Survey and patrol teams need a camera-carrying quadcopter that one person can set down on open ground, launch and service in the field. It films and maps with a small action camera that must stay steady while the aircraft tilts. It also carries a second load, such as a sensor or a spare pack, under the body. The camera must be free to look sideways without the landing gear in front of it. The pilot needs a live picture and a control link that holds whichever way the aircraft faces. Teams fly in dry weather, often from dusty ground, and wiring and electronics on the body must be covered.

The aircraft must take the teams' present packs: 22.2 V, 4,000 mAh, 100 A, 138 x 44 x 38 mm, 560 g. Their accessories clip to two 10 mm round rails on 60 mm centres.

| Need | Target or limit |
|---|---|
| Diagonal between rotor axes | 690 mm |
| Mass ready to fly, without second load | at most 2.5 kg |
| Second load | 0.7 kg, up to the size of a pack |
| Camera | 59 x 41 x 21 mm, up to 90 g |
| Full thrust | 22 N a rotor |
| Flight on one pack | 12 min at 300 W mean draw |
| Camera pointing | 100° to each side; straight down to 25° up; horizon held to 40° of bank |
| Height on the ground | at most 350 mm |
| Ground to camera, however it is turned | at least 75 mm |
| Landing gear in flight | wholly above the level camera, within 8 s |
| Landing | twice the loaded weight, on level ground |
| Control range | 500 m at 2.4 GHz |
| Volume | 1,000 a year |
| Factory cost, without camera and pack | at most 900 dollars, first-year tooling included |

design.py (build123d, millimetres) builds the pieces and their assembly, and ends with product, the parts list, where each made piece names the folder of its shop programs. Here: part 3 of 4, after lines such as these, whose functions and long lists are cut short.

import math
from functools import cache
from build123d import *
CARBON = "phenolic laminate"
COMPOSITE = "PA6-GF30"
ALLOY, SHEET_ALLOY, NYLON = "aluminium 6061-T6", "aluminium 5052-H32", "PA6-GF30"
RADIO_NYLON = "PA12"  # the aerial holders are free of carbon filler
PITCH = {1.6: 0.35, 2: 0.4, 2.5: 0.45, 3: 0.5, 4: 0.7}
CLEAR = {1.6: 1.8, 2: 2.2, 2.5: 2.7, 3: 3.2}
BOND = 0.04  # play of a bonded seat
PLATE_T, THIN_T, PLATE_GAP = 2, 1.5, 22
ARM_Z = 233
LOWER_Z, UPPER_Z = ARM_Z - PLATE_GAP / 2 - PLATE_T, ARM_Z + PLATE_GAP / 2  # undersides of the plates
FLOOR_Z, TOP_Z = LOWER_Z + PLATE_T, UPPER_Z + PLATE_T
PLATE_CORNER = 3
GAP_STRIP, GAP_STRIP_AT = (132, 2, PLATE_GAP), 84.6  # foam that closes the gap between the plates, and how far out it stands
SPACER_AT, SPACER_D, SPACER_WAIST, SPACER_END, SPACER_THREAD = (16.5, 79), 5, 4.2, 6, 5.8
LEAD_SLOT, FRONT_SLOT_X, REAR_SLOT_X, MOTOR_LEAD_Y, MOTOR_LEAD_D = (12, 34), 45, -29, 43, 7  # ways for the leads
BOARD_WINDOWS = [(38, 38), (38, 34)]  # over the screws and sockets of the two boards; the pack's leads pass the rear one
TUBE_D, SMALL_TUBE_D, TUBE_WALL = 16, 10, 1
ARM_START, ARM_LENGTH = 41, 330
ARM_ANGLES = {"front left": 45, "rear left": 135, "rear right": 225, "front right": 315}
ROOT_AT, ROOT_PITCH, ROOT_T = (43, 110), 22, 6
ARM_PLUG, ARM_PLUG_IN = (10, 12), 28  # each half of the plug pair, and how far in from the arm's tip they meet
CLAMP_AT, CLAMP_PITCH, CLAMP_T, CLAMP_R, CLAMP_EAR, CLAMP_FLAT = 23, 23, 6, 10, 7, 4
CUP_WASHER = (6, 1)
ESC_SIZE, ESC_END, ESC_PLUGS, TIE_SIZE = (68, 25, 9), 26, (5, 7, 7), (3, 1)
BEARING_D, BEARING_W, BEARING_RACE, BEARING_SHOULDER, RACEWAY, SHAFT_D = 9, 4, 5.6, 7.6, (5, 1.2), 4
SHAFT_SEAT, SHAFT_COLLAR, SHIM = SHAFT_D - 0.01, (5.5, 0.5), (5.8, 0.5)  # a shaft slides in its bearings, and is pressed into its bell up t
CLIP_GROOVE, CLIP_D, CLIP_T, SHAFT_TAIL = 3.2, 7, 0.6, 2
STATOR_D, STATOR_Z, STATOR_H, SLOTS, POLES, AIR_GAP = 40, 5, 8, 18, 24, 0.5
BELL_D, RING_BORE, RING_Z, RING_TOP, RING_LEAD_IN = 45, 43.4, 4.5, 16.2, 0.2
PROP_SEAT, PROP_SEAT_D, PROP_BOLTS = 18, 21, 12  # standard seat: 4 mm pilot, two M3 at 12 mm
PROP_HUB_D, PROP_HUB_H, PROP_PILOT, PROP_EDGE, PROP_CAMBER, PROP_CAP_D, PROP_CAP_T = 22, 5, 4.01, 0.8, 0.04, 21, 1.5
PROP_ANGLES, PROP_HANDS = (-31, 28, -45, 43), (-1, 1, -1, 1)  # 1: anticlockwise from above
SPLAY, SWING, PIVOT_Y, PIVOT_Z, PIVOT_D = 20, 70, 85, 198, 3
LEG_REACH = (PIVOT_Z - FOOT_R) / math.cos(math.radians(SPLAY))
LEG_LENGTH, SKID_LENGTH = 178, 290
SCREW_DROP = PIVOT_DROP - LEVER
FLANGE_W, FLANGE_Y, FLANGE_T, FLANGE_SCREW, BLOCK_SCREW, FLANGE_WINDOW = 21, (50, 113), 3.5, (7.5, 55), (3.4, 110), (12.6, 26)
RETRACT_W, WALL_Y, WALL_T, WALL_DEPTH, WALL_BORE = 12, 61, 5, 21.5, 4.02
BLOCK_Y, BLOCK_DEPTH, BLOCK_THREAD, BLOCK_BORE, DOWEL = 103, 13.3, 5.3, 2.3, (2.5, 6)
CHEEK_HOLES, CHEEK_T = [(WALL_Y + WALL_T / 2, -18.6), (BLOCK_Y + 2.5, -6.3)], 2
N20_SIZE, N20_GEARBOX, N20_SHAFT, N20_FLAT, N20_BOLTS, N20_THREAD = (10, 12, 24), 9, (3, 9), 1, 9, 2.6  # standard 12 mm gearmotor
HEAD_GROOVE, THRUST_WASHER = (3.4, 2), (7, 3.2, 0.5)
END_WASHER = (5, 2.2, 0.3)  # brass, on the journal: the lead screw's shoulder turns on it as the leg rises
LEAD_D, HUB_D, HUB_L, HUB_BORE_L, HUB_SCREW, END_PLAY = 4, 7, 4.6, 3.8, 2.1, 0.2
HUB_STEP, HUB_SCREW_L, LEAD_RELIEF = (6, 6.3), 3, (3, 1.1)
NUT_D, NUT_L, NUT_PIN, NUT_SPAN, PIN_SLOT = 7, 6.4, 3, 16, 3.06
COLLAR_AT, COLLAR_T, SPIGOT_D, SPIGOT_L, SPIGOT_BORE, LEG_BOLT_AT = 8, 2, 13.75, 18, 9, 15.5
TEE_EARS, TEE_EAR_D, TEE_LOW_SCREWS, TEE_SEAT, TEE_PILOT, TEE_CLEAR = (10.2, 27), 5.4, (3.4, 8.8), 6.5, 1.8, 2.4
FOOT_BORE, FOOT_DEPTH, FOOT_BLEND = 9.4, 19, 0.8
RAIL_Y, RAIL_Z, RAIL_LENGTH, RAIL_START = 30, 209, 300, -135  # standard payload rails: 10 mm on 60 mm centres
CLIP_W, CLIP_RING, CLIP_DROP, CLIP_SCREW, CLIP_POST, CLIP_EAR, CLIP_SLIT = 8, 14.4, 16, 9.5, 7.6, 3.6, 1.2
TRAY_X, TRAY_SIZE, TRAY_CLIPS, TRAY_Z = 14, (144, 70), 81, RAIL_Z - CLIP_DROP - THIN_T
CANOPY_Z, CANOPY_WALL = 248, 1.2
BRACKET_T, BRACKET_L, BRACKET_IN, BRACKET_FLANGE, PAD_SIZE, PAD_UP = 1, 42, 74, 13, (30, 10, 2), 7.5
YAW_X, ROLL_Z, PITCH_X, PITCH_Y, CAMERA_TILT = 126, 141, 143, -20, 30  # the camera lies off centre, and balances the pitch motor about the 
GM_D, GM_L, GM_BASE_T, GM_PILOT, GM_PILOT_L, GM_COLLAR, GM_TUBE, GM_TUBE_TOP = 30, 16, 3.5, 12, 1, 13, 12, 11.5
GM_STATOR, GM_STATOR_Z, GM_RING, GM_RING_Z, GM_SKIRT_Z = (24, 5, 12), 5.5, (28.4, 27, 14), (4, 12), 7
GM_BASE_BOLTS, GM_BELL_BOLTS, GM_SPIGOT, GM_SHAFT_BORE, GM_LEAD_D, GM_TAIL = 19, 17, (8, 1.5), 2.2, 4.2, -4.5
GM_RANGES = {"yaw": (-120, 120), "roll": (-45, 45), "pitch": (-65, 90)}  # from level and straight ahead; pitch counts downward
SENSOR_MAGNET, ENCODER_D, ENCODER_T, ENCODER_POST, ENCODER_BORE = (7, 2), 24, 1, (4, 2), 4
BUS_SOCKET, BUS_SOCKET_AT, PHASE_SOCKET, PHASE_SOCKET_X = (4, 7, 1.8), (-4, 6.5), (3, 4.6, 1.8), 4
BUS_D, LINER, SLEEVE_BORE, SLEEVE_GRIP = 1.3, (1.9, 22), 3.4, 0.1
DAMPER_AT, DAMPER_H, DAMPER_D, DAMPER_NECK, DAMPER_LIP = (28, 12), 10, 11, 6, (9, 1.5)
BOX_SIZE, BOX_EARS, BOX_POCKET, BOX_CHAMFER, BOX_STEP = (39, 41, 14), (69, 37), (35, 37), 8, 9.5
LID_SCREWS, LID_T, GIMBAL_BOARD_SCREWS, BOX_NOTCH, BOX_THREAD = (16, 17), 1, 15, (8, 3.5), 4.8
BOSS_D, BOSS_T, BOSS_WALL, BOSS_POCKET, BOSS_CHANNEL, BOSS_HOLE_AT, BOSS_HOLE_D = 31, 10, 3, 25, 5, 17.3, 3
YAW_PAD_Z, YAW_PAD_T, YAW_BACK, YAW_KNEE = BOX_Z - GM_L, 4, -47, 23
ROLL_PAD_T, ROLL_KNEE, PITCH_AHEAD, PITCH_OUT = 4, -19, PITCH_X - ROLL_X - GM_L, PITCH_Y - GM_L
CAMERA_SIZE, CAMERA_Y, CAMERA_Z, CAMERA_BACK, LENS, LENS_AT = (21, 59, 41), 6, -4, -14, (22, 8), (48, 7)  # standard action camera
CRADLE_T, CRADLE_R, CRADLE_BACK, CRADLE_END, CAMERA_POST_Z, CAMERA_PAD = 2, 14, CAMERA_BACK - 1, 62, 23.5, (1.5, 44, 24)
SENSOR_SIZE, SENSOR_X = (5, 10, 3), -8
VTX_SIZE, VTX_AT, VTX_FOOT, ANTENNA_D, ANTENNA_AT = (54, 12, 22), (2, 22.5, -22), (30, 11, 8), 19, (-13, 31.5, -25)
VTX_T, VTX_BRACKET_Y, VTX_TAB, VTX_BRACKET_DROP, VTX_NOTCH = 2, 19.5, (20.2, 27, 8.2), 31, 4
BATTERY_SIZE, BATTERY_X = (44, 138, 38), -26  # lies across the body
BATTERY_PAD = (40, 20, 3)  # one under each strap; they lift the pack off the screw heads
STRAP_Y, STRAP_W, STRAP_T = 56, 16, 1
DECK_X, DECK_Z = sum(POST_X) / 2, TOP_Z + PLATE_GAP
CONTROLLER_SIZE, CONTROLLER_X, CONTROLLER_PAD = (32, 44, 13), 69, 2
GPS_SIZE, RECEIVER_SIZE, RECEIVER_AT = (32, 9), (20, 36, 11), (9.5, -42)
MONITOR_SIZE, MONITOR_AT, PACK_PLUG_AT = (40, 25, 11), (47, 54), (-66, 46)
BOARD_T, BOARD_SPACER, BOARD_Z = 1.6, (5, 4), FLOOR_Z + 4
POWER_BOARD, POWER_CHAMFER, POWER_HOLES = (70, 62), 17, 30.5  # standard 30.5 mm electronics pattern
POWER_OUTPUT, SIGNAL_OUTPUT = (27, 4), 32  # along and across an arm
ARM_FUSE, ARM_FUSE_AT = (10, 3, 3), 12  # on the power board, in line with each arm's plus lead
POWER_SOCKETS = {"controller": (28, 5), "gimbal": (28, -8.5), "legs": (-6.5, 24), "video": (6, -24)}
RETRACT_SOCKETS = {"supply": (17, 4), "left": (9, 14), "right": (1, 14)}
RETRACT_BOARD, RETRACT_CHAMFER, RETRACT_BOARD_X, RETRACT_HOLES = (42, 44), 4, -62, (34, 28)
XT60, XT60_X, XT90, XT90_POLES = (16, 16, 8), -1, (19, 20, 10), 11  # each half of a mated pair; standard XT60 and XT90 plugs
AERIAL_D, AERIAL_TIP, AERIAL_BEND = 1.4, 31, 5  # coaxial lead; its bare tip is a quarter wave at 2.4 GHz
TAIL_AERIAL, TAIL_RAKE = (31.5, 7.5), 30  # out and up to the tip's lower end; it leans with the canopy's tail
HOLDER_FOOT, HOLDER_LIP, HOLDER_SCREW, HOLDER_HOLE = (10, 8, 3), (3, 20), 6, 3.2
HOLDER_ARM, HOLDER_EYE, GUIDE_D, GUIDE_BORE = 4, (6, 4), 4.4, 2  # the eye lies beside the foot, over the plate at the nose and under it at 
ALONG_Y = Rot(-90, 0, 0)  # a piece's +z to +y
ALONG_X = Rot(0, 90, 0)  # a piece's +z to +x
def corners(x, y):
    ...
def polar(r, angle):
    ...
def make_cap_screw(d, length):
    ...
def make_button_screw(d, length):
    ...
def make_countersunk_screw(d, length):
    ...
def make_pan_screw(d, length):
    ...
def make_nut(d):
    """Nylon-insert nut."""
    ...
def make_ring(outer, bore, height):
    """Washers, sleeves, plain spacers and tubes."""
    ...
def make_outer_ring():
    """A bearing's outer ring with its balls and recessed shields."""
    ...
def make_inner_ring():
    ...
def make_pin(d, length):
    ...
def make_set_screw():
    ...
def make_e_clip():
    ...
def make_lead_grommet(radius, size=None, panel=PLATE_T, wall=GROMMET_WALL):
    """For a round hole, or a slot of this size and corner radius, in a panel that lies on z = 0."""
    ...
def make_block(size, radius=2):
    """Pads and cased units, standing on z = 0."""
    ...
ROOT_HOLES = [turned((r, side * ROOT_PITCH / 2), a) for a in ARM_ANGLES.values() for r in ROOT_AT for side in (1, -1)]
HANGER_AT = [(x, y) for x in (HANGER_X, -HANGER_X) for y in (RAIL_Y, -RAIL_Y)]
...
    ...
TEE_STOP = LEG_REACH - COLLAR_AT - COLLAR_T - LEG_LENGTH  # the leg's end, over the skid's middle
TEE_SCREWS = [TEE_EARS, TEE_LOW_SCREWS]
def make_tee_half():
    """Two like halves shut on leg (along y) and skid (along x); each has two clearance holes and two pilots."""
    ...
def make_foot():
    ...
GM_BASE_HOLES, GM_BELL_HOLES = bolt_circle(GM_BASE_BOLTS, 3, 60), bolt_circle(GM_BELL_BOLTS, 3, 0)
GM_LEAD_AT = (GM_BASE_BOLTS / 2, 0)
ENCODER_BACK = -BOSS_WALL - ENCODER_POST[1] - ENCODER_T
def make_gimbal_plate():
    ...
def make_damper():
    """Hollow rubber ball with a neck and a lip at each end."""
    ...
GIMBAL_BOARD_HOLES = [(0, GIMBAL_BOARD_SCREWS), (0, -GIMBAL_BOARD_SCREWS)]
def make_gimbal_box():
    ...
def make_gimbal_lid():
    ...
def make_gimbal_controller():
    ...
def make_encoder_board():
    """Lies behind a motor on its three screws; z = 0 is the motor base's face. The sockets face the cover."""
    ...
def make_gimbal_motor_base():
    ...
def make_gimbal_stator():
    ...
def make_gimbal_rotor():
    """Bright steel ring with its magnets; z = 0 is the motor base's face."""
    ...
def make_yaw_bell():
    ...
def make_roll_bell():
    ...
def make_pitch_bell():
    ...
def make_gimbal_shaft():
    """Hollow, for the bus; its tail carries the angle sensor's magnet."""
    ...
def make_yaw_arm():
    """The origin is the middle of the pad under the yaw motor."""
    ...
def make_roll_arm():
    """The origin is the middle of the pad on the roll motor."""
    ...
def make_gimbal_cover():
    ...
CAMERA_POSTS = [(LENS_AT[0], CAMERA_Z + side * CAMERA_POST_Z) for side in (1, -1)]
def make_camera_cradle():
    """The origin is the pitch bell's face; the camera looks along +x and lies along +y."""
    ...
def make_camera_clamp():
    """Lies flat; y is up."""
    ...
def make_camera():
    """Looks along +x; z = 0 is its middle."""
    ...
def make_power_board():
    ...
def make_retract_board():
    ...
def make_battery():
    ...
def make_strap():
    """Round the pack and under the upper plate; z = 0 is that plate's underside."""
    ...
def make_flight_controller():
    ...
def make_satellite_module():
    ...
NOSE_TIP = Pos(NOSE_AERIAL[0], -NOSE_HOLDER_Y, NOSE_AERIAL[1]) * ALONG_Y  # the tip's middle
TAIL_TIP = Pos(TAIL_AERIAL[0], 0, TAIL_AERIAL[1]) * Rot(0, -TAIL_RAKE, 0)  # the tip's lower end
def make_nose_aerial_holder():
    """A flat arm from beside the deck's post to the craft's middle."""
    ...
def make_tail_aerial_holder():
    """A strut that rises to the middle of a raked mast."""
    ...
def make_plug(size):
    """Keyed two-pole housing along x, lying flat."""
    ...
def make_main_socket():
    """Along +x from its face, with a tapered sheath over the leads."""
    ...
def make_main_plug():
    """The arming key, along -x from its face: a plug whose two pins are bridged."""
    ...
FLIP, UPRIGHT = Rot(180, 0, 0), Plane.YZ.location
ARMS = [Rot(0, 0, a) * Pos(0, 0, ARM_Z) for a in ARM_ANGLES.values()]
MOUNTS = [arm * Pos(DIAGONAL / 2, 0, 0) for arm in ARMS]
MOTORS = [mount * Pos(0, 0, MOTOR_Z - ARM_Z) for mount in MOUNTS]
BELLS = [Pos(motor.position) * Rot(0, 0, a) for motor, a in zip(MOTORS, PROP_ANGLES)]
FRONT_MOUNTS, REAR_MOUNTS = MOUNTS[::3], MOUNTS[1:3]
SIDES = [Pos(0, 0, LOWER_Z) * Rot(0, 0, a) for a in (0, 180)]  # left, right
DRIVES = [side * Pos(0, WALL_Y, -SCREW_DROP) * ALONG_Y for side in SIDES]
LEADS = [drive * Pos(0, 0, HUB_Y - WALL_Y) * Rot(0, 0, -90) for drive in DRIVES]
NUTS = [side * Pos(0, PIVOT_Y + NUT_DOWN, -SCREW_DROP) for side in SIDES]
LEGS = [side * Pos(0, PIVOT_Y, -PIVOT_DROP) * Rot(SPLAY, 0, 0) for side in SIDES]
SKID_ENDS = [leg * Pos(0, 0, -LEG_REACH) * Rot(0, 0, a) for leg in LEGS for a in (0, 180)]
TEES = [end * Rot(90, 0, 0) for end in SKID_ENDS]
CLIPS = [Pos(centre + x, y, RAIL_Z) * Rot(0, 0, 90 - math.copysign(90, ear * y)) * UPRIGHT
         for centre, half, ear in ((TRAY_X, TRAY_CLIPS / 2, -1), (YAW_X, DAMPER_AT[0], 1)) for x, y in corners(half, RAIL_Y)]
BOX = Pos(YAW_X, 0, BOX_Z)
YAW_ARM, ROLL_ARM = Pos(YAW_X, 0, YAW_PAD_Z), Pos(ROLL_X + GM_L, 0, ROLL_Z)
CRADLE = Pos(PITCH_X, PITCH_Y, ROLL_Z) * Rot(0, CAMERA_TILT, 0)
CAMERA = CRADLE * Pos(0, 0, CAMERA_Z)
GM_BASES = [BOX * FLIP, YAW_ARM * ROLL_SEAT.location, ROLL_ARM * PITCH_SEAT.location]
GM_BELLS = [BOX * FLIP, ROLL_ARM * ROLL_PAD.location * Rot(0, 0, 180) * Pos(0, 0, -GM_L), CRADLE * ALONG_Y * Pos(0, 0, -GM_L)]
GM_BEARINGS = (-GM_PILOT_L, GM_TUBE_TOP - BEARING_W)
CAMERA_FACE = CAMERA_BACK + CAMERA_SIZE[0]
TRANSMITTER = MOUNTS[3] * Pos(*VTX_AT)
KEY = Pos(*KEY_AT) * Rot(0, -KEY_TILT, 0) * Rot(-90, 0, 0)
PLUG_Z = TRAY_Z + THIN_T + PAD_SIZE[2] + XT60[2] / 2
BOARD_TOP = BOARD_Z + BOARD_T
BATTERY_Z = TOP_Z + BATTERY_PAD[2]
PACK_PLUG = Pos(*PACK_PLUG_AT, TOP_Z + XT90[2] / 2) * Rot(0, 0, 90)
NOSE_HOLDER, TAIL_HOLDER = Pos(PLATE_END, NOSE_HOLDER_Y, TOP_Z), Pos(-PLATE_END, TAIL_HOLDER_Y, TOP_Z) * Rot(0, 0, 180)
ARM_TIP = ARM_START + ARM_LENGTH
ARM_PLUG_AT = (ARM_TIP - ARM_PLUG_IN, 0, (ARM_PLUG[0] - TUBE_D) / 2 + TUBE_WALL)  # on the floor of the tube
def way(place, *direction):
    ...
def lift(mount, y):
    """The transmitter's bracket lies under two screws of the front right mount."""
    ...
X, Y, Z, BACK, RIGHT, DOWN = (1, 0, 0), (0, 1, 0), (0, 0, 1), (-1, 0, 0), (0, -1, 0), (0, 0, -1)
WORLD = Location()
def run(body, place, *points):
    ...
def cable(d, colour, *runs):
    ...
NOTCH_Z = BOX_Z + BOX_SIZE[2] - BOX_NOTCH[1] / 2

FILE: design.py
def signal_cables():
    sockets, plug_z = CONTROLLER_X - CONTROLLER_SIZE[0] / 2 + 1, TOP_Z + CONTROLLER_PAD + 6
    edge, low, tall, over = POWER_BOARD[0] / 2 - 2, BOARD_TOP + 2, BOARD_TOP + 5, UPPER_Z - 4
    controller, gimbal, legs, video = POWER_SOCKETS.values()
    supply, left, right = ((RETRACT_BOARD_X + x, y) for x, y in RETRACT_SOCKETS.values())

    def gearmotor_lead(socket, s, pin):
        lane = 10.5 + 1.5 * s + 0.75 * pin
        return run("frame", WORLD, ((socket[0] - pin, socket[1], tall), Z), ((socket[0] + 8, lane, over), X), ((-25, lane, over), X), ((-13 + pin, s * 28, over), (0, s, 0)),
                   *[((-17, s * 58, over), (0.4, s, -0.1)), ((-1, s * 68, ARM_Z - 1), (1, 0, -0.4)), ((12, s * 57, ARM_Z - 4), (0, -s, -0.1))] * (pin > 0),
                   ((pin, s * MOTOR_LEAD_Y, FLOOR_Z + 1), DOWN), ((pin, s * MOTOR_LEAD_Y, LOWER_Z - SCREW_DROP + N20_SIZE[1] / 2), DOWN))

    return [
        *[cable(d, colour, run("frame", WORLD, ((edge, controller[1] + k, low), X), ((FRONT_SLOT_X - 2, 9 + k, low + 10), Z), ((FRONT_SLOT_X - 2, 9 + k, plug_z - 10), Z), ((sockets, 9 + k, plug_z), X)))
          for k, d, colour in ((-2, 2.4, "white"), (0, 1.2, "black"), (1.4, 1.2, "red"))],
        cable(2, "black", run("frame", WORLD, ((edge, gimbal[1], low), X), ((FRONT_SLOT_X - 1, -9, LOWER_Z), DOWN), ((FRONT_SLOT_X + 8, -9, PLUG_Z + 14), X),
                              ((YAW_X - 32, -2.4, NOTCH_Z), X), ((YAW_X - 15, -2.4, NOTCH_Z), X))),
        *[cable(1.4, colour, run("frame", WORLD, ((legs[0] + pin, legs[1], tall), Z), ((legs[0] - 5 + pin, 12, over - 2), (-0.6, -1, 0)), ((-24, supply[1] - pin, over - 2), BACK),
                                 ((supply[0] + 6, supply[1] - pin, over - 2), BACK), ((supply[0], supply[1] - pin, tall), DOWN))) for pin, colour in ((-2, "red"), (0, "black"), (2, "white"))],
        *[cable(1.4, colour, gearmotor_lead(socket, s, pin)) for socket, s in ((left, 1), (right, -1)) for pin, colour in ((1, "red"), (-1, "black"))],
        cable(3, "black", run("frame", WORLD, ((RECEIVER_AT[0] + RECEIVER_SIZE[0] / 2, RECEIVER_AT[1] + 12, plug_z - 1), X), ((FRONT_SLOT_X - 9, -18, plug_z), (0.4, 1, 0)), ((sockets, -8, plug_z), X))),
        cable(1.6, "black", run("frame", WORLD, ((DECK_X - 11, -11.5, DECK_Z + 5), (-1, -0.3, 0)), ((FRONT_SLOT_X + 1, -13, DECK_Z - 4.5), DOWN), ((sockets, -12, plug_z), X))),
        cable(1.6, "black", run("frame", WORLD, ((*video, tall), Z)), run("frame", ARMS[3], ((27, -6, 7), (1, 1, 0)), ((ARM_START - 2, 0, 5.2), X), ((ARM_TIP, 0, 5.2), X),
                                                                          ((ARM_TIP + 14, 9, 0), (0.4, 1, -0.7)), ((ARM_TIP + 16, VTX_AT[1], VTX_AT[2] + VTX_SIZE[2] - 6), Y)))]


def aerial_cables():
    """The receiver's two aerials: one over the upper plate to the nose, the other under pack and plate and over the rear right arm to the tail.

    Each is screened up to its last straight, which is the bare tip. A drop of neutral silicone fixes it in its holder's eye and sleeve
    """
    x, y, z = RECEIVER_AT[0] + 8, RECEIVER_AT[1] - RECEIVER_SIZE[1] / 2, TOP_Z + 6
    (eye_y, eye_z), lip, gap = HOLDER_EYE, HOLDER_LIP[0], (ARM_Z + TUBE_D / 2 + UPPER_Z) / 2

    def tip(*angles):
        """A bend from these angles into the straight, which runs up z."""
        bend = [(Vector(-AERIAL_BEND, 0, 0) + AERIAL_BEND * Vector(c, 0, -s), (s, 0, c)) for c, s in (polar(1, a) for a in angles)]
        return *bend, ((0, 0, 0), Z), ((0, 0, AERIAL_TIP), Z)

    return [
        cable(AERIAL_D, "white", run("frame", WORLD, ((x, y, z + 3), RIGHT), ((x + 6, y - 6, z + 3), X), ((55, -53, z), (1, 0.6, -0.1))),
              run("frame", NOSE_HOLDER, ((-5, -eye_y, eye_z), X), ((lip, -eye_y, eye_z), X)), run("frame", NOSE_HOLDER * NOSE_TIP * Pos(0, 0, -AERIAL_TIP / 2), *tip(45))),
        cable(AERIAL_D, "white", run("frame", WORLD, ((x, y, z), RIGHT), ((21, -65, TOP_Z), DOWN), ((16, -68, UPPER_Z - 5), (-1, -0.3, -0.5)), ((2, -63, ARM_Z - 2), (-0.8, 1, -0.2)),
                                     ((-16, -50, ARM_Z + 3), (-1, 0, 0.5)), ((-28, -55, gap - 2), (-1, -0.7, 0.1)), ((-48, -67, gap - 1), (-1, -0.2, 0.1))),
              run("frame", ARMS[2], ((88, 0, gap - ARM_Z), RIGHT)), run("frame", TAIL_HOLDER, ((-5, eye_y + 1, -eye_z), (1, -0.4, 0)), ((0, eye_y, -eye_z), X), ((lip, eye_y, -eye_z), X)),
              run("frame", TAIL_HOLDER * TAIL_TIP, *tip(90 + TAIL_RAKE, 60)))]


def gimbal_cables():
    """The bus (supply, return, two data, video) runs from socket to socket through the three hollow shafts; each stator has its phase lead.

    The bus is five loose PTFE wires, which twist over the shaft's whole length. They are threaded with their crimped contacts, and get their housings after.
    """
    level, mouth, side, low = ENCODER_BACK - BUS_SOCKET[2] / 2, BUS_SOCKET_AT[0] + BUS_SOCKET[0] / 2, BUS_SOCKET_AT[1], ENCODER_BACK - 2.1

    def arriving(body, base):
        return run(body, base, ((BOSS_HOLE_AT, 0, 1), DOWN), ((BOSS_HOLE_AT, 0, -BOSS_WALL - 0.6), DOWN), ((BOSS_HOLE_AT - 4.5, 0.8, low), (-1, 0.4, 0)),
                   ((5, 4.6, level - 0.5), (-1, 0.4, 0.1)), ((mouth, side, level), BACK))

    def leaving(body, base):
        return run(body, base, ((mouth, -side, level), X), ((0.5, -3.8, low), Y), ((0, 0, GM_TAIL), Z))

    bodies = ("frame", "yaw", "roll")
    return [
        *[cable(BUS_D, "black", run(body, base, ((*GM_LEAD_AT, GM_STATOR_Z - 0.8), DOWN), ((*GM_LEAD_AT, -BOSS_WALL), DOWN), ((PHASE_SOCKET_X + PHASE_SOCKET[0] / 2, 0, level), BACK)))
          for body, base in zip(bodies, GM_BASES)],
        cable(BUS_D, "black", run("frame", GM_BASES[0], ((5, 4, -BOX_STEP), (-1, 0.3, 1)), ((mouth, side, level), BACK))),
        cable(BUS_D, "black", leaving("frame", GM_BASES[0]),
              run("yaw", YAW_ARM, ((0, 0, -3), DOWN), ((-5, 0, -8), BACK), ((-16, 0, -9.5), (-1, 0, -0.7)), ((-29, 0, -20), (-0.6, 0, -1))), arriving("yaw", GM_BASES[1])),
        cable(BUS_D, "black", leaving("yaw", GM_BASES[1]),
              run("roll", ROLL_ARM, ((2, 0, 0), X), ((6.5, -4.5, 0), RIGHT), ((6.5, ROLL_KNEE + 4, 0), (0.1, -1, 0)), ((14.5, PITCH_OUT + 8, 0), (1, -1, 0))), arriving("roll", GM_BASES[2])),
        cable(BUS_D, "black", leaving("roll", GM_BASES[2]), run("pitch", CRADLE, ((0, 0.8, 0), Y), ((-3.6, 4.4, 0), BACK), ((SENSOR_X + SENSOR_SIZE[0] / 2, 4.2, 0), BACK))),
        cable(BUS_D, "black", run("pitch", CRADLE, ((SENSOR_X, 3.2, SENSOR_SIZE[1] / 2), Z), ((SENSOR_X, 3.8, 8.5), (0, 0.5, 1)), ((SENSOR_X, CAMERA_Y, 10), Y)))]


# ---------------------------------------------------------------- order of assembly

def each(name, unit=0, per=1):
    """The copies of a piece that belong to one arm, leg or motor."""
    return [f"{name}-{unit * per + k + 1}" for k in range(per)]


def put(names, source=None, travel=40):
    return {"put": names, "from": list(source), "travel": travel} if source else {"put": names}


def group(name, *steps):
    return {"group": name, "steps": list(steps)}


def bearing(kind, number):
    return [f"{kind} outer ring-{number}", f"{kind} inner ring-{number}"]


COLOURS = ("Orange", "Blue", "Blue", "Orange")
COLOUR_UNITS = (0, 0, 1, 1)
GIMBAL_BELLS = [f"{axis.title()} bell-1" for axis in GM_RANGES]
PROPELLERS = ["Clockwise propeller-1", "Anticlockwise propeller-1", "Clockwise propeller-2", "Anticlockwise propeller-2"]


def clamps(k):
    return each(f"{COLOURS[k]} clamp", COLOUR_UNITS[k], 2)


def arm_steps(k):
    return [
        group(f"bell {k + 1}", put(each("Bell cap", k)), put(each("Motor shaft", k), DOWN), put(each("Flux ring", k), DOWN), put(each("Magnet set", k), DOWN)),  # then balanced with putty
        group(f"stator {k + 1}", put(each("Stator core", k) + each("Stator winding", k))),
        group(f"motor {k + 1}", put(each("Motor base", k)), put(bearing("Motor bearing", 2 * k + 1), DOWN), put(bearing("Motor bearing", 2 * k + 2), Z),
              put([f"@stator {k + 1}"], Z), put([f"@bell {k + 1}"], Z), put(each("Motor shim", k), DOWN), put(each("Motor clip", k), way(BELLS[k], *BACK), 30),
              put(each("Motor plate", k), DOWN), put(each("Motor screw", k, 4), DOWN)),
        # Motors and clamps go on in a jig, and the arms are turned in their saddles until a straight edge lies on all four motors
        group(f"arm {k + 1}", put(each("Arm tube", k)), put(clamps(k), way(ARMS[k], *X), 70), put([f"@motor {k + 1}"], Z),
              *[put(["Transmitter bracket-1"], way(ARMS[k], *Y))] * (k == 3),
              put(each(f"{COLOURS[k]} washer", COLOUR_UNITS[k], 4), Z), put(each("Clamp screw", k, 4), Z),
              put(each("Speed controller", k), DOWN), {"put": each("Cable tie", k), "in_place": "tied"})]


def leg_steps(k):
    out, inward, ahead, astern = (way(SIDES[k], *v) for v in (Y, RIGHT, X, BACK))
    cheeks, screws, halves, tee_screws, feet = (each(name, k, per) for name, per in (("Retract cheek", 2), ("Cheek screw", 4), ("Tee half", 2), ("Tee screw", 4), ("Foot", 2)))
    return [
        group(f"fork {k + 1}", put(each("Leg trunnion", k)), put(each("Pivot pin", k), ahead)),
        group(f"retract {k + 1}", put(each("Retract frame", k)), put(each("Gearmotor", k) + each("Gearmotor shaft", k), inward), put(each("Gearmotor screw", k, 2), out, 50),
              put(each("Thrust washer", k), out), put(each("Lead screw", k), out, 50), put(each("Hub screw", k), ahead), put(each("Drive nut", k), out),
              put(each("End washer", k), out), put(each("End block", k), out), put(each("Block dowel", k), Z),
              {"put": [f"@fork {k + 1}"], "path": [[4.5 * v for v in way(LEGS[k], 0, *polar(-1, FORK_ANGLE))], [0, 0, -30]]},
              put(cheeks[:1], ahead), put(cheeks[1:], astern), put(screws[:2], ahead), put(screws[2:], astern)),
        group(f"leg {k + 1}", put(each("Leg tube", k)), put(halves[:1], way(LEGS[k], *RIGHT)), put(each("Skid tube", k), way(LEGS[k], *Y)), put(halves[1:], way(LEGS[k], *Y)),
              put(tee_screws[:2], way(LEGS[k], *RIGHT)), put(tee_screws[2:], way(LEGS[k], *Y)), put(feet[:1], ahead), put(feet[1:], astern))]


def gimbal_steps():
    steps = []
    for k, (base, bell) in enumerate(zip(GM_BASES, GM_BELLS)):
        out, back = way(base, *Z), way(base, *DOWN)
        steps += [
            group(f"gimbal bell {k + 1}", put([GIMBAL_BELLS[k]]), put(each("Gimbal shaft", k), back), put(each("Gimbal rotor", k), back)),
            group(f"gimbal motor {k + 1}", put(each("Gimbal motor base", k)), put(bearing("Gimbal bearing", 2 * k + 1), back), put(bearing("Gimbal bearing", 2 * k + 2), out),
                  put(each("Gimbal stator", k), out), put([f"@gimbal bell {k + 1}"], out), put(each("Gimbal shim", k), back), put(each("Gimbal clip", k), way(bell, *BACK), 25),
                  put(each("Sensor magnet", k), back), put(each("Shaft liner", k), back))]
    ahead, behind = way(CRADLE, *X), way(CRADLE, *BACK)
    return steps + [
        group("cradle", put(["Camera cradle-1"]), put(["Camera pad-1"], ahead), put(each("Camera post", 0, 2), ahead), put(each("Camera screw", 0, 2), behind), put(["Inertial sensor-1"], Y, 70)),
        group("gimbal box", put(["Gimbal box-1"]), put(["@gimbal motor 1"], DOWN), put(["Lead sleeve-1"], Z), put(["Encoder board-1"], Z), put(each("Base screw", 0, 3), Z),
              put(["Gimbal controller-1"], Z), put(each("Box screw", 0, 2), Z), put(["Gimbal lid-1"], Z), put(each("Box screw", 0, 6)[2:], Z), put(each("Damper", 0, 4), DOWN)),
        group("gimbal", put(["Gimbal plate-1"]), put(each("Rail clip", 1, 4), Z), put(each("Clip nut", 1, 4), Z), put(["@gimbal box"], Z),
              put(["Yaw arm-1"], DOWN), put(each("Pad screw", 0, 3), DOWN),
              put(["Bus grommet-1"], BACK), put(["@gimbal motor 2"], X), put(["Lead sleeve-2"], BACK), put(["Encoder board-2"], BACK), put(each("Base screw", 1, 3), BACK),
              put(["Gimbal cover-1"], BACK), put(["Roll arm-1"], X), put(each("Pad screw", 1, 3), X, 60),
              put(["Bus grommet-2"], RIGHT), put(["@gimbal motor 3"], Y), put(["Lead sleeve-3"], RIGHT), put(["Encoder board-3"], RIGHT), put(each("Base screw", 2, 3), RIGHT),
              put(["Gimbal cover-2"], RIGHT), put(["@cradle"], Y), put(each("Cradle screw", 0, 3), Y, 70))]

def frame_steps():
    hangers = [*each("Front hanger", 0, 2), *each("Rear hanger", 0, 2)]
    return [
        *[group(f"hanger {k + 1}", put([hanger]), put(each("Grommet", k), X)) for k, hanger in enumerate(hangers)],
        group("tray", put(["Battery tray-1"]), put(each("Rail clip", 0, 4), Z), put(each("Clip nut", 0, 4), Z), put(["Plug pad-1"], Z)),
        group("power", put(["Power board-1"]), put(each("Arm fuse", 0, 4), Z)),
        group("top", put(["Upper plate-1"]), put(["Slot grommet-3", "Window grommet-1"], Z),
              put(["Nose aerial holder-1", "Tail aerial holder-1"], Z), put(each("Holder screw", 0, 2), Z), put(each("Holder nut", 0, 2), DOWN),
              put(each("Upper post", 0, 4), Z), put(each("Post screw", 0, 4), DOWN),
              put(each("Inner clamp", 1, 4) + each("Root clamp", 1, 4), DOWN)),
        put(["Lower plate-1"]), put(each("Slot grommet", 0, 2) + each("Lead grommet", 0, 2), Z), put(each("Inner clamp", 0, 4) + each("Root clamp", 0, 4), Z),
        *[put([f"@hanger {k + 1}"], DOWN) for k in range(4)], put(each("Hanger screw", 0, 8), Z),
        # The power board comes from the bench with its leads soldered in, each ending in a plug
        put(each("Board spacer", 0, 8), Z), put(["@power"], Z), put(["Retract board-1"], Z), put(each("Board screw", 0, 8), Z), put(each("Board nut", 0, 8), DOWN),
        put(["@retract 1"], DOWN), put(["@retract 2"], DOWN), put(each("Retract screw", 0, 4) + each("Block screw", 0, 4), Z),
        put(each("Plate spacer", 0, 4), Z), put(each("Spacer screw", 0, 4), DOWN), put([*each("Gap strip", 0, 3), "Tail strip-1"], Z), put(["@top"], Z), put(each("Canopy bracket", 0, 2), Z), put(each("Bracket screw", 0, 4), Z),
        # Each arm slides over its lead up to the inner clamp's lip, and has four screws of its own; its plugs are mated and pushed back into the tip
        *[step for k, arm in enumerate(ARMS) for step in (put([f"@arm {k + 1}"], way(arm, *X), 90), put(each("Root screw", k, 4), Z), put(each("Root nut", k, 4), DOWN),
                                                          put(each("Arm socket", k) + each("Arm plug", k), way(arm, *X), 50))],
        *[step for k in range(2) for step in (put([f"@leg {k + 1}"], way(LEGS[k], *DOWN)), put(each("Leg bolt", k), way(LEGS[k], *X)), put(each("Leg nut", k), way(LEGS[k], *BACK)))],
        put(["@tray"], DOWN), put(each("Rail", 0, 2), BACK, RAIL_LENGTH), put(each("Clip screw", 0, 4), DOWN, 80), put(["@gimbal"], X, 90),
        # The last clip's screw lies over the pitch motor, which swings aside about the yaw axis for the driver
        put(each("Clip screw", 1, 4)[:3], DOWN, 80), {"put": ["Clip screw-8"], "path": [[0, 0, -28], [0, -60, 0]]},
        put(["Camera-1"], Y, 70), put(["Camera clamp-1"], way(CRADLE, *X)), put(each("Camera screw", 1, 2), way(CRADLE, *X)),
        put(["Main socket-1", "Main plug-1"], DOWN),
        # The payload's plugs are mated beside the craft, and go in under a rail onto their pad
        {"put": ["Payload socket-1", "Payload plug-1"], "path": [[0, 0, 0.5], [30, 0, 0], [0, 130, 0]]},
        put(["Controller pad-1", *each("Battery pad", 0, 2), "Receiver-1", "Cell monitor-1"], Z), put(["Pack socket-1", "Pack plug-1"], Z),
        put(["Flight controller-1"], Z), put(["Upper deck-1"], Z), put(each("Post screw", 1, 4), Z), put(["Satellite module-1"], Z),
        put(["Transmitter tape-1"], way(ARMS[3], *Y)), put(["Video transmitter-1"], way(ARMS[3], *Y)), put(["Antenna-1"], way(ARMS[3], *BACK)),
        put(["Battery-1"], Z, 50), {"put": each("Battery strap", 0, 2), "in_place": "threaded"}, put(each("Canopy pad", 0, 2), Z), put(["Canopy-1"], Z, 70),
        put(PROPELLERS, Z), put(each("Propeller cap", 0, 4), Z), put(each("Propeller screw", 0, 8), Z)]


def made(folder, material, finish):
    return {"folder": folder, "material": material, "finish": finish}


def bought(name, finish, grams, material="plastic", **more):
    return {"bought": name, "finish": finish, "material": material, "grams": grams, **more}


def standard(name, finish="blackened steel"):
    return {"bought": name, "finish": finish}


def thread(male, d, start, end):
    return {"male": male, "d": d, "pitch": PITCH[d], "from": list(start), "to": list(end)}


if __name__ == "__main__":
    button = {n: make_button_screw(2.5, n) for n in (5, 6, 8, 10, 12, 25, 30)}
    small, pad_screw = {n: make_cap_screw(2, n) for n in (5, 10)}, make_countersunk_screw(2, 8)
    nut, spacer, root_clamp, inner_clamp, hanger, grommet, clip = make_nut(2.5), make_spacer(), make_root_clamp(), make_inner_clamp(), make_rail_hanger(), make_grommet(), make_rail_clip()
    arm_tube, rail, skid = make_tube(TUBE_D, ARM_LENGTH), make_tube(SMALL_TUBE_D, RAIL_LENGTH), make_tube(SMALL_TUBE_D, SKID_LENGTH)
    bracket, motor_clamp, motor_plate, arm_plug, dowel = make_canopy_bracket(), make_motor_clamp(), make_motor_plate(), make_pin(*ARM_PLUG), make_pin(*DOWEL)
    clamp_screw, washer, esc, tie = make_cap_screw(2.5, 20), make_ring(CUP_WASHER[0], CLEAR[2.5], CUP_WASHER[1]), make_speed_controller(), make_cable_tie()
    base, core, winding, magnets, flux_ring, cap, shaft = make_motor_base(), make_stator(), make_winding(), make_magnets(), make_flux_ring(), make_bell_cap(), make_motor_shaft()
    outer_ring, inner_ring = make_outer_ring(), make_inner_ring()
    shim, e_clip, motor_screw, prop_screw = make_ring(SHIM[0], SHAFT_D + 0.1, SHIM[1]), make_e_clip(), make_button_screw(3, 5), make_button_screw(3, 10)
    clockwise, anticlockwise, prop_cap = make_clockwise_propeller(), make_anticlockwise_propeller(), make_propeller_cap()
    frame, block, cheek, gearmotor, gear_shaft = make_retract_frame(), make_end_block(), make_retract_cheek(), make_gearmotor(), make_gearmotor_shaft()
    lead_screw, drive_nut, trunnion, pivot_pin, hub_screw, gear_screw = make_lead_screw(), make_drive_nut(), make_leg_trunnion(), make_pin(PIVOT_D, 16), make_set_screw(), make_cap_screw(1.6, 5)
    leg_tube, tee, foot, tee_screw, leg_bolt, leg_nut = make_leg_tube(), make_tee_half(), make_foot(), make_pan_screw(2.2, 13), make_button_screw(3, 22), make_nut(3)
    gm_base, gm_stator, gm_rotor, gm_shaft = make_gimbal_motor_base(), make_gimbal_stator(), make_gimbal_rotor(), make_gimbal_shaft()
    encoder, sensor_magnet = make_encoder_board(), make_ring(SENSOR_MAGNET[0], SHAFT_SEAT + BOND, SENSOR_MAGNET[1])
    damper, cover, strap, battery_pad, pack_plug = make_damper(), make_gimbal_cover(), make_strap(), make_block(BATTERY_PAD), make_plug(XT90)
    board_spacer, hook_pad, plug = make_ring(BOARD_SPACER[0], CLEAR[2.5], BOARD_SPACER[1]), make_block(PAD_SIZE), make_plug(XT60)
    slot_grommet, lead_grommet, bus_grommet = make_lead_grommet(PLATE_CORNER, LEAD_SLOT), make_lead_grommet(MOTOR_LEAD_D / 2), make_lead_grommet(BOSS_HOLE_D / 2, panel=BOSS_WALL, wall=0.6)
    liner, sleeve = make_ring(GM_SHAFT_BORE + SLEEVE_GRIP, *LINER), make_ring(GM_LEAD_D + SLEEVE_GRIP, SLEEVE_BORE, BOSS_WALL + GM_BASE_T)
    thrust_washer, end_washer = make_ring(*THRUST_WASHER), make_ring(*END_WASHER)
    gap_strip, arm_fuse = make_block(GAP_STRIP, 0.5), make_block(ARM_FUSE, 0.5)
    assembly = Compound(children=[
        Pos(0, 0, LOWER_Z) * make_lower_plate(),  # Lower plate-1
        Pos(0, 0, UPPER_Z) * make_upper_plate(),  # Upper plate-1
        *[Pos(x, 0, z) * slot_grommet for x, z in ((REAR_SLOT_X, LOWER_Z), (FRONT_SLOT_X, LOWER_Z), (FRONT_SLOT_X, UPPER_Z))],  # Slot grommet
        Pos(RETRACT_BOARD_X, 0, UPPER_Z) * make_lead_grommet(PLATE_CORNER, BOARD_WINDOWS[1]),  # Window grommet-1
        *[side * Pos(0, MOTOR_LEAD_Y, 0) * lead_grommet for side in SIDES],  # Lead grommet
        *[Rot(0, 0, a) * Pos(0, GAP_STRIP_AT, FLOOR_Z) * gap_strip for a in (0, 180, -90)],  # Gap strip
        Rot(0, 0, 90) * Pos(0, GAP_STRIP_AT, FLOOR_Z) * make_tail_strip(),  # Tail strip-1
        *[Pos(x, y, FLOOR_Z) * spacer for x, y in corners(*SPACER_AT)],  # Plate spacer
        *[Pos(x, y, LOWER_Z) * FLIP * button[6] for x, y in corners(*SPACER_AT)],  # Spacer screw
        *[arm * Pos(ROOT_AT[0], 0, 0) * half * inner_clamp for half in (FLIP, WORLD) for arm in ARMS],  # Inner clamp
        *[arm * Pos(ROOT_AT[1], 0, 0) * half * root_clamp for half in (FLIP, WORLD) for arm in ARMS],  # Root clamp
        *[Pos(x, y, TOP_Z) * button[30] for x, y in ROOT_HOLES],  # Root screw
        *[Pos(x, y, LOWER_Z) * FLIP * nut for x, y in ROOT_HOLES],  # Root nut
        *[arm * Pos(ARM_START, 0, 0) * ALONG_X * arm_tube for arm in ARMS],  # Arm tube
        *[arm * Pos(*ARM_PLUG_AT) * Rot(0, -90, 0) * arm_plug for arm in ARMS],  # Arm socket
        *[arm * Pos(*ARM_PLUG_AT) * ALONG_X * arm_plug for arm in ARMS],  # Arm plug
        *[mount * Pos(x, 0, 0) * UPRIGHT * motor_clamp for mount in FRONT_MOUNTS for x in (CLAMP_AT, -CLAMP_AT)],  # Orange clamp
        *[mount * Pos(x, 0, 0) * UPRIGHT * motor_clamp for mount in REAR_MOUNTS for x in (CLAMP_AT, -CLAMP_AT)],  # Blue clamp
        *[mount * Pos(0, 0, CLAMP_R) * motor_plate for mount in MOUNTS],  # Motor plate
        *[mount * Pos(x, y, CLAMP_R + PLATE_T + lift(mount, y)) * washer for mount in FRONT_MOUNTS for x, y in CLAMP_HOLES],  # Orange washer
        *[mount * Pos(x, y, CLAMP_R + PLATE_T) * washer for mount in REAR_MOUNTS for x, y in CLAMP_HOLES],  # Blue washer
        *[mount * Pos(x, y, CLAMP_R + PLATE_T + CUP_WASHER[1] + lift(mount, y)) * clamp_screw for mount in MOUNTS for x, y in CLAMP_HOLES],  # Clamp screw
        *[mount * Pos(ESC_END, 0, ESC_Z) * esc for mount in MOUNTS],  # Speed controller
        *[mount * tie for mount in MOUNTS],  # Cable tie
        *[motor * base for motor in MOTORS],  # Motor base
        *[motor * Pos(x, y, -PLATE_T) * FLIP * motor_screw for motor in MOTORS for x, y in MOTOR_HOLES],  # Motor screw
        *[motor * Pos(0, 0, STATOR_Z) * core for motor in MOTORS],  # Stator core
        *[motor * Pos(0, 0, STATOR_Z) * winding for motor in MOTORS],  # Stator winding
        *[motor * Pos(0, 0, z) * outer_ring for motor in MOTORS for z in (0, BASE_TOP - BEARING_W)],  # Motor bearing outer ring
        *[bell * Pos(0, 0, z) * inner_ring for bell in BELLS for z in (0, BASE_TOP - BEARING_W)],  # Motor bearing inner ring
        *[bell * shaft for bell in BELLS],  # Motor shaft
        *[bell * cap for bell in BELLS],  # Bell cap
        *[bell * Pos(0, 0, RING_Z) * flux_ring for bell in BELLS],  # Flux ring
        *[bell * Pos(0, 0, STATOR_Z) * magnets for bell in BELLS],  # Magnet set
        *[bell * Pos(0, 0, -SHIM[1]) * shim for bell in BELLS],  # Motor shim
        *[bell * Pos(0, 0, -SHIM[1] - CLIP_T) * e_clip for bell in BELLS],  # Motor clip
        *[bell * Pos(0, 0, PROP_SEAT) * clockwise for bell, hand in zip(BELLS, PROP_HANDS) if hand < 0],  # Clockwise propeller
        *[bell * Pos(0, 0, PROP_SEAT) * anticlockwise for bell, hand in zip(BELLS, PROP_HANDS) if hand > 0],  # Anticlockwise propeller
        *[bell * Pos(0, 0, PROP_SEAT + PROP_HUB_H) * prop_cap for bell in BELLS],  # Propeller cap
        *[bell * Pos(x, y, SHAFT_TOP) * prop_screw for bell in BELLS for x, y in PROP_HOLES],  # Propeller screw
        *[side * frame for side in SIDES],  # Retract frame
        *[side * Pos(x, y, PLATE_T) * button[5] for side in SIDES for x, y in FLANGE_HOLES],  # Retract screw
        *[side * Pos(x, y, PLATE_T) * button[10] for side in SIDES for x, y in BLOCK_HOLES],  # Block screw
        *[side * block for side in SIDES],  # End block
        *[side * Pos(*DOWEL_AT, -FLANGE_T - DOWEL[1] / 2) * dowel for side in SIDES],  # Block dowel
        *[side * Pos(x, 0, 0) * UPRIGHT * cheek for side in SIDES for x in (RETRACT_W / 2, -RETRACT_W / 2 - CHEEK_T)],  # Retract cheek
        *[side * Pos(s * (RETRACT_W / 2 + CHEEK_T), y, z) * Rot(0, s * 90, 0) * button[6] for side in SIDES for s in (1, -1) for y, z in CHEEK_HOLES],  # Cheek screw
        *[drive * gearmotor for drive in DRIVES],  # Gearmotor
        *[drive * Rot(0, 0, -90) * gear_shaft for drive in DRIVES],  # Gearmotor shaft
        *[drive * Pos(0, s * N20_BOLTS / 2, WALL_T - HEAD_GROOVE[1]) * gear_screw for drive in DRIVES for s in (1, -1)],  # Gearmotor screw
        *[drive * Pos(0, 0, WALL_T) * thrust_washer for drive in DRIVES],  # Thrust washer
        *[drive * Pos(0, 0, BLOCK_Y - WALL_Y - END_WASHER[2]) * end_washer for drive in DRIVES],  # End washer
        *[lead * lead_screw for lead in LEADS],  # Lead screw
        *[lead * Pos(0, N20_FLAT + HUB_SCREW_L, HUB_SCREW) * ALONG_Y * hub_screw for lead in LEADS],  # Hub screw
        *[place * ALONG_X * drive_nut for place in NUTS],  # Drive nut
        *[leg * trunnion for leg in LEGS],  # Leg trunnion
        *[leg * ALONG_X * Pos(0, 0, -8) * pivot_pin for leg in LEGS],  # Pivot pin
        *[leg * Pos(0, 0, TEE_STOP - LEG_REACH) * leg_tube for leg in LEGS],  # Leg tube
        *[leg * Pos(TUBE_D / 2, 0, -LEG_BOLT_AT) * ALONG_X * leg_bolt for leg in LEGS],  # Leg bolt
        *[leg * Pos(-TUBE_D / 2, 0, -LEG_BOLT_AT) * Rot(0, -90, 0) * leg_nut for leg in LEGS],  # Leg nut
        *[place * tee for place in TEES],  # Tee half
        *[place * Pos(x, y, TEE_SEAT) * tee_screw for place in TEES for x, y in TEE_SCREWS],  # Tee screw
        *[end * Pos(-SKID_LENGTH / 2, 0, 0) * ALONG_X * skid for end in SKID_ENDS[::2]],  # Skid tube
        *[end * Pos(SKID_LENGTH / 2 - FOOT_DEPTH, 0, 0) * ALONG_X * foot for end in SKID_ENDS],  # Foot
        *[Pos(x, y, RAIL_Z) * UPRIGHT * hanger for x, y in HANGER_AT[:2]],  # Front hanger
        *[Pos(x, y, RAIL_Z) * UPRIGHT * hanger for x, y in HANGER_AT[2:]],  # Rear hanger
        *[Pos(x, y, RAIL_Z) * UPRIGHT * grommet for x, y in HANGER_AT],  # Grommet
        *[Pos(x, y, FLOOR_Z) * button[6] for x, y in HANGER_HOLES],  # Hanger screw
        *[Pos(RAIL_START, y, RAIL_Z) * ALONG_X * rail for y in (RAIL_Y, -RAIL_Y)],  # Rail
        *[place * clip for place in CLIPS],  # Rail clip
        *[place * Pos(CLIP_SCREW, -CLIP_DROP - THIN_T, 0) * Rot(90, 0, 0) * button[25] for place in CLIPS],  # Clip screw
        *[place * Pos(CLIP_SCREW, CLIP_EAR, 0) * ALONG_Y * Rot(0, 0, 30) * nut for place in CLIPS],  # Clip nut
        Pos(TRAY_X, 0, TRAY_Z) * make_battery_tray(),  # Battery tray-1
        Pos(YAW_X, 0, TRAY_Z) * make_gimbal_plate(),  # Gimbal plate-1
        *[BOX * Pos(x, y, -DAMPER_H / 2) * damper for x, y in corners(*DAMPER_AT)],  # Damper
        BOX * make_gimbal_box(),  # Gimbal box-1
        BOX * Pos(0, 0, BOX_STEP) * make_gimbal_controller(),  # Gimbal controller-1
        BOX * Pos(0, 0, BOX_SIZE[2]) * make_gimbal_lid(),  # Gimbal lid-1
        *[BOX * Pos(x, y, BOX_STEP + 1) * small[5] for x, y in GIMBAL_BOARD_HOLES],  # Box screw
        *[BOX * Pos(x, y, BOX_SIZE[2] + LID_T) * small[5] for x, y in corners(*LID_SCREWS)],  # Box screw
        *[place * gm_base for place in GM_BASES],  # Gimbal motor base
        *[place * Pos(x, y, ENCODER_BACK) * FLIP * small[10] for place in GM_BASES for x, y in GM_BASE_HOLES],  # Base screw
        *[place * encoder for place in GM_BASES],  # Encoder board
        *[place * Pos(0, 0, GM_STATOR_Z) * gm_stator for place in GM_BASES],  # Gimbal stator
        *[place * Pos(0, 0, z) * outer_ring for place in GM_BASES for z in GM_BEARINGS],  # Gimbal bearing outer ring
        *[place * Pos(0, 0, z) * inner_ring for place in GM_BELLS for z in GM_BEARINGS],  # Gimbal bearing inner ring
        *[place * gm_shaft for place in GM_BELLS],  # Gimbal shaft
        *[place * gm_rotor for place in GM_BELLS],  # Gimbal rotor
        GM_BELLS[0] * make_yaw_bell(),  # Yaw bell-1
        GM_BELLS[1] * make_roll_bell(),  # Roll bell-1
        GM_BELLS[2] * make_pitch_bell(),  # Pitch bell-1
        *[place * Pos(0, 0, -GM_PILOT_L - SHIM[1]) * shim for place in GM_BELLS],  # Gimbal shim
        *[place * Pos(0, 0, -GM_PILOT_L - SHIM[1] - CLIP_T) * e_clip for place in GM_BELLS],  # Gimbal clip
        *[place * Pos(0, 0, GM_TAIL) * sensor_magnet for place in GM_BELLS],  # Sensor magnet
        *[place * Pos(0, 0, GM_TAIL) * liner for place in GM_BELLS],  # Shaft liner
        *[place * Pos(*GM_LEAD_AT, -BOSS_WALL) * sleeve for place in GM_BASES],  # Lead sleeve
        *[place * Pos(BOSS_HOLE_AT, 0, -BOSS_WALL) * bus_grommet for place in GM_BASES[1:]],  # Bus grommet
        YAW_ARM * make_yaw_arm(),  # Yaw arm-1
        ROLL_ARM * make_roll_arm(),  # Roll arm-1
        *[place * Pos(x, y, GM_L + pad) * pad_screw for place, pad in zip(GM_BELLS, (YAW_PAD_T, ROLL_PAD_T)) for x, y in GM_BELL_HOLES],  # Pad screw
        *[place * Pos(0, 0, -BOSS_T) * cover for place in GM_BASES[1:]],  # Gimbal cover
        CRADLE * make_camera_cradle(),  # Camera cradle-1
        *[GM_BELLS[2] * Pos(x, y, GM_L + CRADLE_T) * small[5] for x, y in GM_BELL_HOLES],  # Cradle screw
        CRADLE * Pos(SENSOR_X, CRADLE_T, 0) * ALONG_Y * make_block(SENSOR_SIZE, 0.5),  # Inertial sensor-1
        CAMERA * Pos(CRADLE_BACK, CAMERA_Y + CAMERA_SIZE[1] / 2, 0) * UPRIGHT * make_block((*CAMERA_PAD[1:], CAMERA_PAD[0])),  # Camera pad-1
        CAMERA * make_camera(),  # Camera-1
        *[CRADLE * Pos(CRADLE_BACK, y, z) * ALONG_X * spacer for y, z in CAMERA_POSTS],  # Camera post
        CAMERA * Pos(CAMERA_FACE, LENS_AT[0], 0) * UPRIGHT * make_camera_clamp(),  # Camera clamp-1
        *[CRADLE * Pos(x, y, z) * Rot(0, a, 0) * button[6] for x, a in ((CRADLE_BACK - CRADLE_T, -90), (CAMERA_FACE + THIN_T, 90)) for y, z in CAMERA_POSTS],  # Camera screw
        Pos(0, 0, BOARD_Z) * make_power_board(),  # Power board-1
        Pos(RETRACT_BOARD_X, 0, BOARD_Z) * make_retract_board(),  # Retract board-1
        *[arm * Pos(ARM_FUSE_AT, -POWER_OUTPUT[1], BOARD_TOP - ARM_Z) * arm_fuse for arm in ARMS],  # Arm fuse
        *[Pos(x, y, FLOOR_Z) * board_spacer for x, y in BOARD_HOLES],  # Board spacer
        *[Pos(x, y, BOARD_TOP) * button[12] for x, y in BOARD_HOLES],  # Board screw
        *[Pos(x, y, LOWER_Z) * FLIP * nut for x, y in BOARD_HOLES],  # Board nut
        Pos(XT60_X, 0, TRAY_Z + THIN_T) * hook_pad,  # Plug pad-1
        Pos(XT60_X + XT60[0] / 2, 0, PLUG_Z) * plug,  # Payload socket-1
        Pos(XT60_X - XT60[0] / 2, 0, PLUG_Z) * plug,  # Payload plug-1
        KEY * make_main_socket(),  # Main socket-1
        KEY * make_main_plug(),  # Main plug-1
        PACK_PLUG * Pos(XT90[0] / 2, 0, 0) * pack_plug,  # Pack socket-1
        PACK_PLUG * Pos(-XT90[0] / 2, 0, 0) * pack_plug,  # Pack plug-1
        Pos(*MONITOR_AT, TOP_Z) * make_block(MONITOR_SIZE),  # Cell monitor-1
        *[Pos(BATTERY_X, y, TOP_Z) * battery_pad for y in (STRAP_Y, -STRAP_Y)],  # Battery pad
        Pos(BATTERY_X, 0, BATTERY_Z) * make_battery(),  # Battery-1
        *[Pos(BATTERY_X, y, UPPER_Z) * strap for y in (STRAP_Y, -STRAP_Y)],  # Battery strap
        Pos(CONTROLLER_X, 0, TOP_Z) * make_block((CONTROLLER_SIZE[0] - 4, CONTROLLER_SIZE[1] - 4, CONTROLLER_PAD)),  # Controller pad-1
        Pos(CONTROLLER_X, 0, TOP_Z + CONTROLLER_PAD) * make_flight_controller(),  # Flight controller-1
        Pos(*RECEIVER_AT, TOP_Z) * make_block(RECEIVER_SIZE),  # Receiver-1
        NOSE_HOLDER * make_nose_aerial_holder(),  # Nose aerial holder-1
        TAIL_HOLDER * make_tail_aerial_holder(),  # Tail aerial holder-1
        *[Pos(x, y, TOP_Z + HOLDER_FOOT[2]) * button[10] for x, y in HOLDER_HOLES],  # Holder screw
        *[Pos(x, y, UPPER_Z) * FLIP * nut for x, y in HOLDER_HOLES],  # Holder nut
        *[Pos(x, y, TOP_Z) * spacer for x, y in POST_AT],  # Upper post
        *[Pos(x, y, z) * turn * button[6] for z, turn in ((UPPER_Z, FLIP), (DECK_Z + THIN_T, WORLD)) for x, y in POST_AT],  # Post screw
        Pos(DECK_X, 0, DECK_Z) * make_upper_deck(),  # Upper deck-1
        Pos(DECK_X, 0, DECK_Z + THIN_T) * make_satellite_module(),  # Satellite module-1
        MOTORS[3] * Pos(0, VTX_BRACKET_Y - VTX_T, 0) * make_transmitter_bracket(),  # Transmitter bracket-1
        TRANSMITTER * Pos(13, -1, 11) * ALONG_Y * make_block((22, 16, 1), 0.5),  # Transmitter tape-1
        TRANSMITTER * make_transmitter(),  # Video transmitter-1
        MOUNTS[3] * Pos(*ANTENNA_AT) * ALONG_X * make_antenna(),  # Antenna-1
        *[Rot(0, 0, a) * Pos(0, BRACKET_BEND_Y, TOP_Z) * bracket for a in (0, 180)],  # Canopy bracket
        *[Pos(x, y, TOP_Z + BRACKET_T) * button[8] for x, y in corners(*SPACER_AT)],  # Bracket screw
        *[Pos(0, 0, CANOPY_Z) * side_wall(s).location * Pos(0, s * PAD_UP, -CANOPY_WALL - PAD_SIZE[2]) * hook_pad for s in (-1, 1)],  # Canopy pad
        Pos(0, 0, CANOPY_Z) * make_canopy(),  # Canopy-1
    ])

    WEAVE, BLACK, SILVER = "#26282a plastic", "#25282b anodised aluminium", "aluminium"
    ORANGE, BLUE = "#e8821e anodised aluminium", "#4f86d6 anodised aluminium"
    GEARMOTOR, STATOR = "N20 gear motor 6 V 75:1, 3 mm D shaft", "wound stator 4008, 18 slots, 330 rpm/V, 22.2 V 20 A"
    FRAMELESS = "frameless gimbal motor 2405, 12 slots and 14 poles, 12 ohm"
    ROTORS, LEG_NAMES, AXES = [f"{name} rotor" for name in ARM_ANGLES], ("left", "right"), list(GM_RANGES)
    GIMBAL_TRAVEL = {**GM_RANGES, "pitch": tuple(CAMERA_TILT - a for a in reversed(GM_RANGES["pitch"]))}
    PROPELLER_SPIN = dict(zip(ROTORS, PROP_HANDS))

    def rotor_copies(k):
        return [*(name for piece in ("Bell cap", "Motor shaft", "Flux ring", "Magnet set", "Motor shim", "Motor clip", "Propeller cap") for name in each(piece, k)),
                *each("Motor bearing inner ring", k, 2), *each("Propeller screw", k, 2), PROPELLERS[k]]

    def leg_copies(k):
        return [*(name for piece in ("Leg trunnion", "Pivot pin", "Leg tube", "Leg bolt", "Leg nut", "Skid tube") for name in each(piece, k)),
                *each("Tee half", k, 2), *each("Tee screw", k, 4), *each("Foot", k, 2)]

    def gimbal_copies(k):
        """The bell of one motor, and the fixed half of the next."""
        bell = [GIMBAL_BELLS[k], *(name for piece in ("Gimbal rotor", "Gimbal shaft", "Gimbal shim", "Gimbal clip", "Sensor magnet", "Shaft liner") for name in each(piece, k)),
                *each("Gimbal bearing inner ring", k, 2)]
        if k == 2:
            return bell + ["Camera cradle-1", "Inertial sensor-1", "Camera pad-1", "Camera-1", "Camera clamp-1", *each("Cradle screw", 0, 3), *each("Camera post", 0, 2), *each("Camera screw", 0, 4)]
        return bell + [("Yaw arm-1", "Roll arm-1")[k], *each("Gimbal cover", k), *each("Bus grommet", k), *each("Pad screw", k, 3), *each("Base screw", k + 1, 3), *each("Gimbal bearing outer ring", k + 1, 2),
                       *(name for piece in ("Gimbal motor base", "Gimbal stator", "Encoder board", "Lead sleeve") for name in each(piece, k + 1))]

    def joins(how, firsts, seconds):
        """Joins each of the first copies to its share of the second."""
        return [[a, seconds[k * len(seconds) // len(firsts)], how] for k, a in enumerate(firsts)]

    def every(name, count):
        return each(name, 0, count)

    def spin(turns):
        return {name: hand * 360 * turns for name, hand in PROPELLER_SPIN.items()}

    product = {
        "name": "690 mm carbon quadcopter with retracting legs and camera gimbal",
        "yearly": 1000,
        "pieces": {
            "Lower plate": made("lower_plate", CARBON, WEAVE), "Upper plate": made("upper_plate", CARBON, WEAVE), "Upper deck": made("upper_deck", CARBON, WEAVE),
            "Battery tray": made("battery_tray", CARBON, WEAVE), "Gimbal plate": made("gimbal_plate", CARBON, WEAVE), "Motor plate": made("motor_plate", CARBON, WEAVE),
            "Leg tube": made("leg_tube", CARBON, WEAVE), "Arm tube": bought("roll-wrapped 3K carbon fibre tube 16 x 14 x 330", WEAVE, 24, "carbon fibre"),
            "Skid tube": bought("roll-wrapped 3K carbon fibre tube 10 x 8 x 290", WEAVE, 12.7, "carbon fibre"), "Rail": bought("roll-wrapped 3K carbon fibre tube 10 x 8 x 300", WEAVE, 13, "carbon fibre"),
            "Plate spacer": made("spacer", ALLOY, SILVER), "Camera post": made("spacer", ALLOY, BLACK), "Upper post": made("spacer", ALLOY, ORANGE),
            "Root clamp": made("root_clamp", NYLON, "black plastic"), "Inner clamp": made("inner_clamp", NYLON, "black plastic"),
            "Rail clip": made("rail_clip", NYLON, "black plastic"), "Tee half": made("tee_half", NYLON, "black plastic"),
            "Orange clamp": made("motor_clamp", ALLOY, ORANGE), "Blue clamp": made("motor_clamp", ALLOY, BLUE),
            "Front hanger": made("rail_hanger", ALLOY, ORANGE), "Rear hanger": made("rail_hanger", ALLOY, "#8b9096 anodised aluminium"),
            "Canopy": made("canopy", "ABS", "#5b636b plastic"), "Canopy bracket": made("canopy_bracket", SHEET_ALLOY, BLACK),
            "Transmitter bracket": made("transmitter_bracket", SHEET_ALLOY, BLACK),
            **{f"{end.title()} aerial holder": made(f"{end}_aerial_holder", RADIO_NYLON, "black plastic") for end in ("nose", "tail")},
            "Motor base": made("motor_base", ALLOY, BLACK), "Bell cap": made("bell_cap", ALLOY, SILVER), "Flux ring": made("flux_ring", "mild steel S235", "blackened steel"),
            "Motor shaft": made("motor_shaft", "stainless steel 420", "stainless steel"), "Propeller cap": made("propeller_cap", SHEET_ALLOY, BLACK),
            "Clockwise propeller": made("clockwise_propeller", COMPOSITE, "#303234 plastic"), "Anticlockwise propeller": made("anticlockwise_propeller", COMPOSITE, "#303234 plastic"),
            "Retract frame": made("retract_frame", ALLOY, BLACK), "End block": made("end_block", ALLOY, BLACK), "Retract cheek": made("retract_cheek", "aluminium 7075-T6", BLACK),
            "Lead screw": {**made("lead_screw", "stainless steel 303", "stainless steel"), "threads": [thread(True, LEAD_D, (0, 0, LEAD_START), (0, 0, LEAD_END))]},
            "Drive nut": {**made("drive_nut", "brass C360", "brass"), "threads": [thread(False, LEAD_D, (0, -NUT_D / 2, 0), (0, NUT_D / 2, 0))]},
            "Leg trunnion": made("leg_trunnion", "aluminium 7075-T6", BLACK), "Foot": made("foot", "rubber EPDM", "black rubber"),
            "Gimbal box": made("gimbal_box", ALLOY, BLACK), "Gimbal lid": made("gimbal_lid", SHEET_ALLOY, BLACK), "Gimbal cover": made("gimbal_cover", SHEET_ALLOY, BLACK),
            "Gimbal motor base": made("gimbal_motor_base", ALLOY, BLACK), **{f"{axis.title()} bell": made(f"{axis}_bell", ALLOY, BLACK) for axis in AXES},
            "Gimbal shaft": made("gimbal_shaft", "stainless steel 303", "stainless steel"), "Yaw arm": made("yaw_arm", ALLOY, BLACK), "Roll arm": made("roll_arm", ALLOY, BLACK),
            "Camera cradle": made("camera_cradle", SHEET_ALLOY, BLACK), "Camera clamp": made("camera_clamp", SHEET_ALLOY, BLACK),
            "Power board": made("power_board", "FR4", "black plastic"), "Retract board": made("retract_board", "FR4", "green plastic"),
            "Stator core": bought(STATOR, "#4b5a50 paint", 33, "electrical steel"), "Stator winding": bought(STATOR, "copper", 15, "copper"),
            "Magnet set": bought("set of 24 arc magnets N42SH in a spacing comb, for a 40 x 8 stator", "nickel", 8, "neodymium"),
            "Gimbal stator": bought(FRAMELESS, "copper", 10, "electrical steel"),
            "Gimbal rotor": bought(FRAMELESS, "chrome", 7, "steel"),
            "Encoder board": bought("gimbal motor driver board 24 round, with side-shaft magnetic angle encoder and 1 A three-phase bridge, 7 to 26 V", "green plastic", 2, "FR4"),
            "Sensor magnet": bought("ring magnet 7 x 4 x 2, magnetised across", "nickel", 0.4, "neodymium"),
            "Gimbal controller": bought("three-axis gimbal controller board, 7 to 26 V", "green plastic", 4, "FR4"),
            "Inertial sensor": bought("gyro and accelerometer module with video tap, 3.3 V", "green plastic", 0.5, "FR4"),
            "Camera": bought("action camera 59 x 41 x 21 with its own cell", "#3a3e42 plastic", 84),
            "Speed controller": bought("brushless speed controller 40 A, 2 to 6 cells", "black rubber", 26),
            "Gearmotor": bought(GEARMOTOR, "brass", 9, "steel", threads=[thread(False, 1.6, (0, s * N20_BOLTS / 2, 0), (0, s * N20_BOLTS / 2, -N20_THREAD)) for s in (1, -1)]),
            "Gearmotor shaft": bought(GEARMOTOR, "steel", 0.7, "steel"),
            "Battery": bought("lithium polymer battery pack 22.2 V 4000 mAh 25C, 138 x 44 x 38, with balance lead", "#1d2a44 plastic", 560),
            "Cell monitor": bought("cell voltage monitor with low-voltage alarm, 1 to 8 cells, self-adhesive", "black plastic", 9),
            "Battery strap": bought("hook-and-loop strap 16 x 200", "black fabric", 3, "fabric"),
            "Flight controller": bought("flight controller 5 V 2 W with gyros, accelerometers and barometer", "#b02a22 plastic", 25),
            "Satellite module": bought("satellite receiver with compass 5 V, self-adhesive", "black plastic", 14),
            "Receiver": bought("radio receiver 2.4 GHz 5 V with two coaxial aerials for diversity, self-adhesive", "black plastic", 10),
            "Video transmitter": bought("video transmitter 5.8 GHz, 7 to 26 V 3 W, with antenna", "#25282c plastic", 24),
            "Antenna": bought("video transmitter 5.8 GHz, 7 to 26 V 3 W, with antenna", "black plastic", 6),
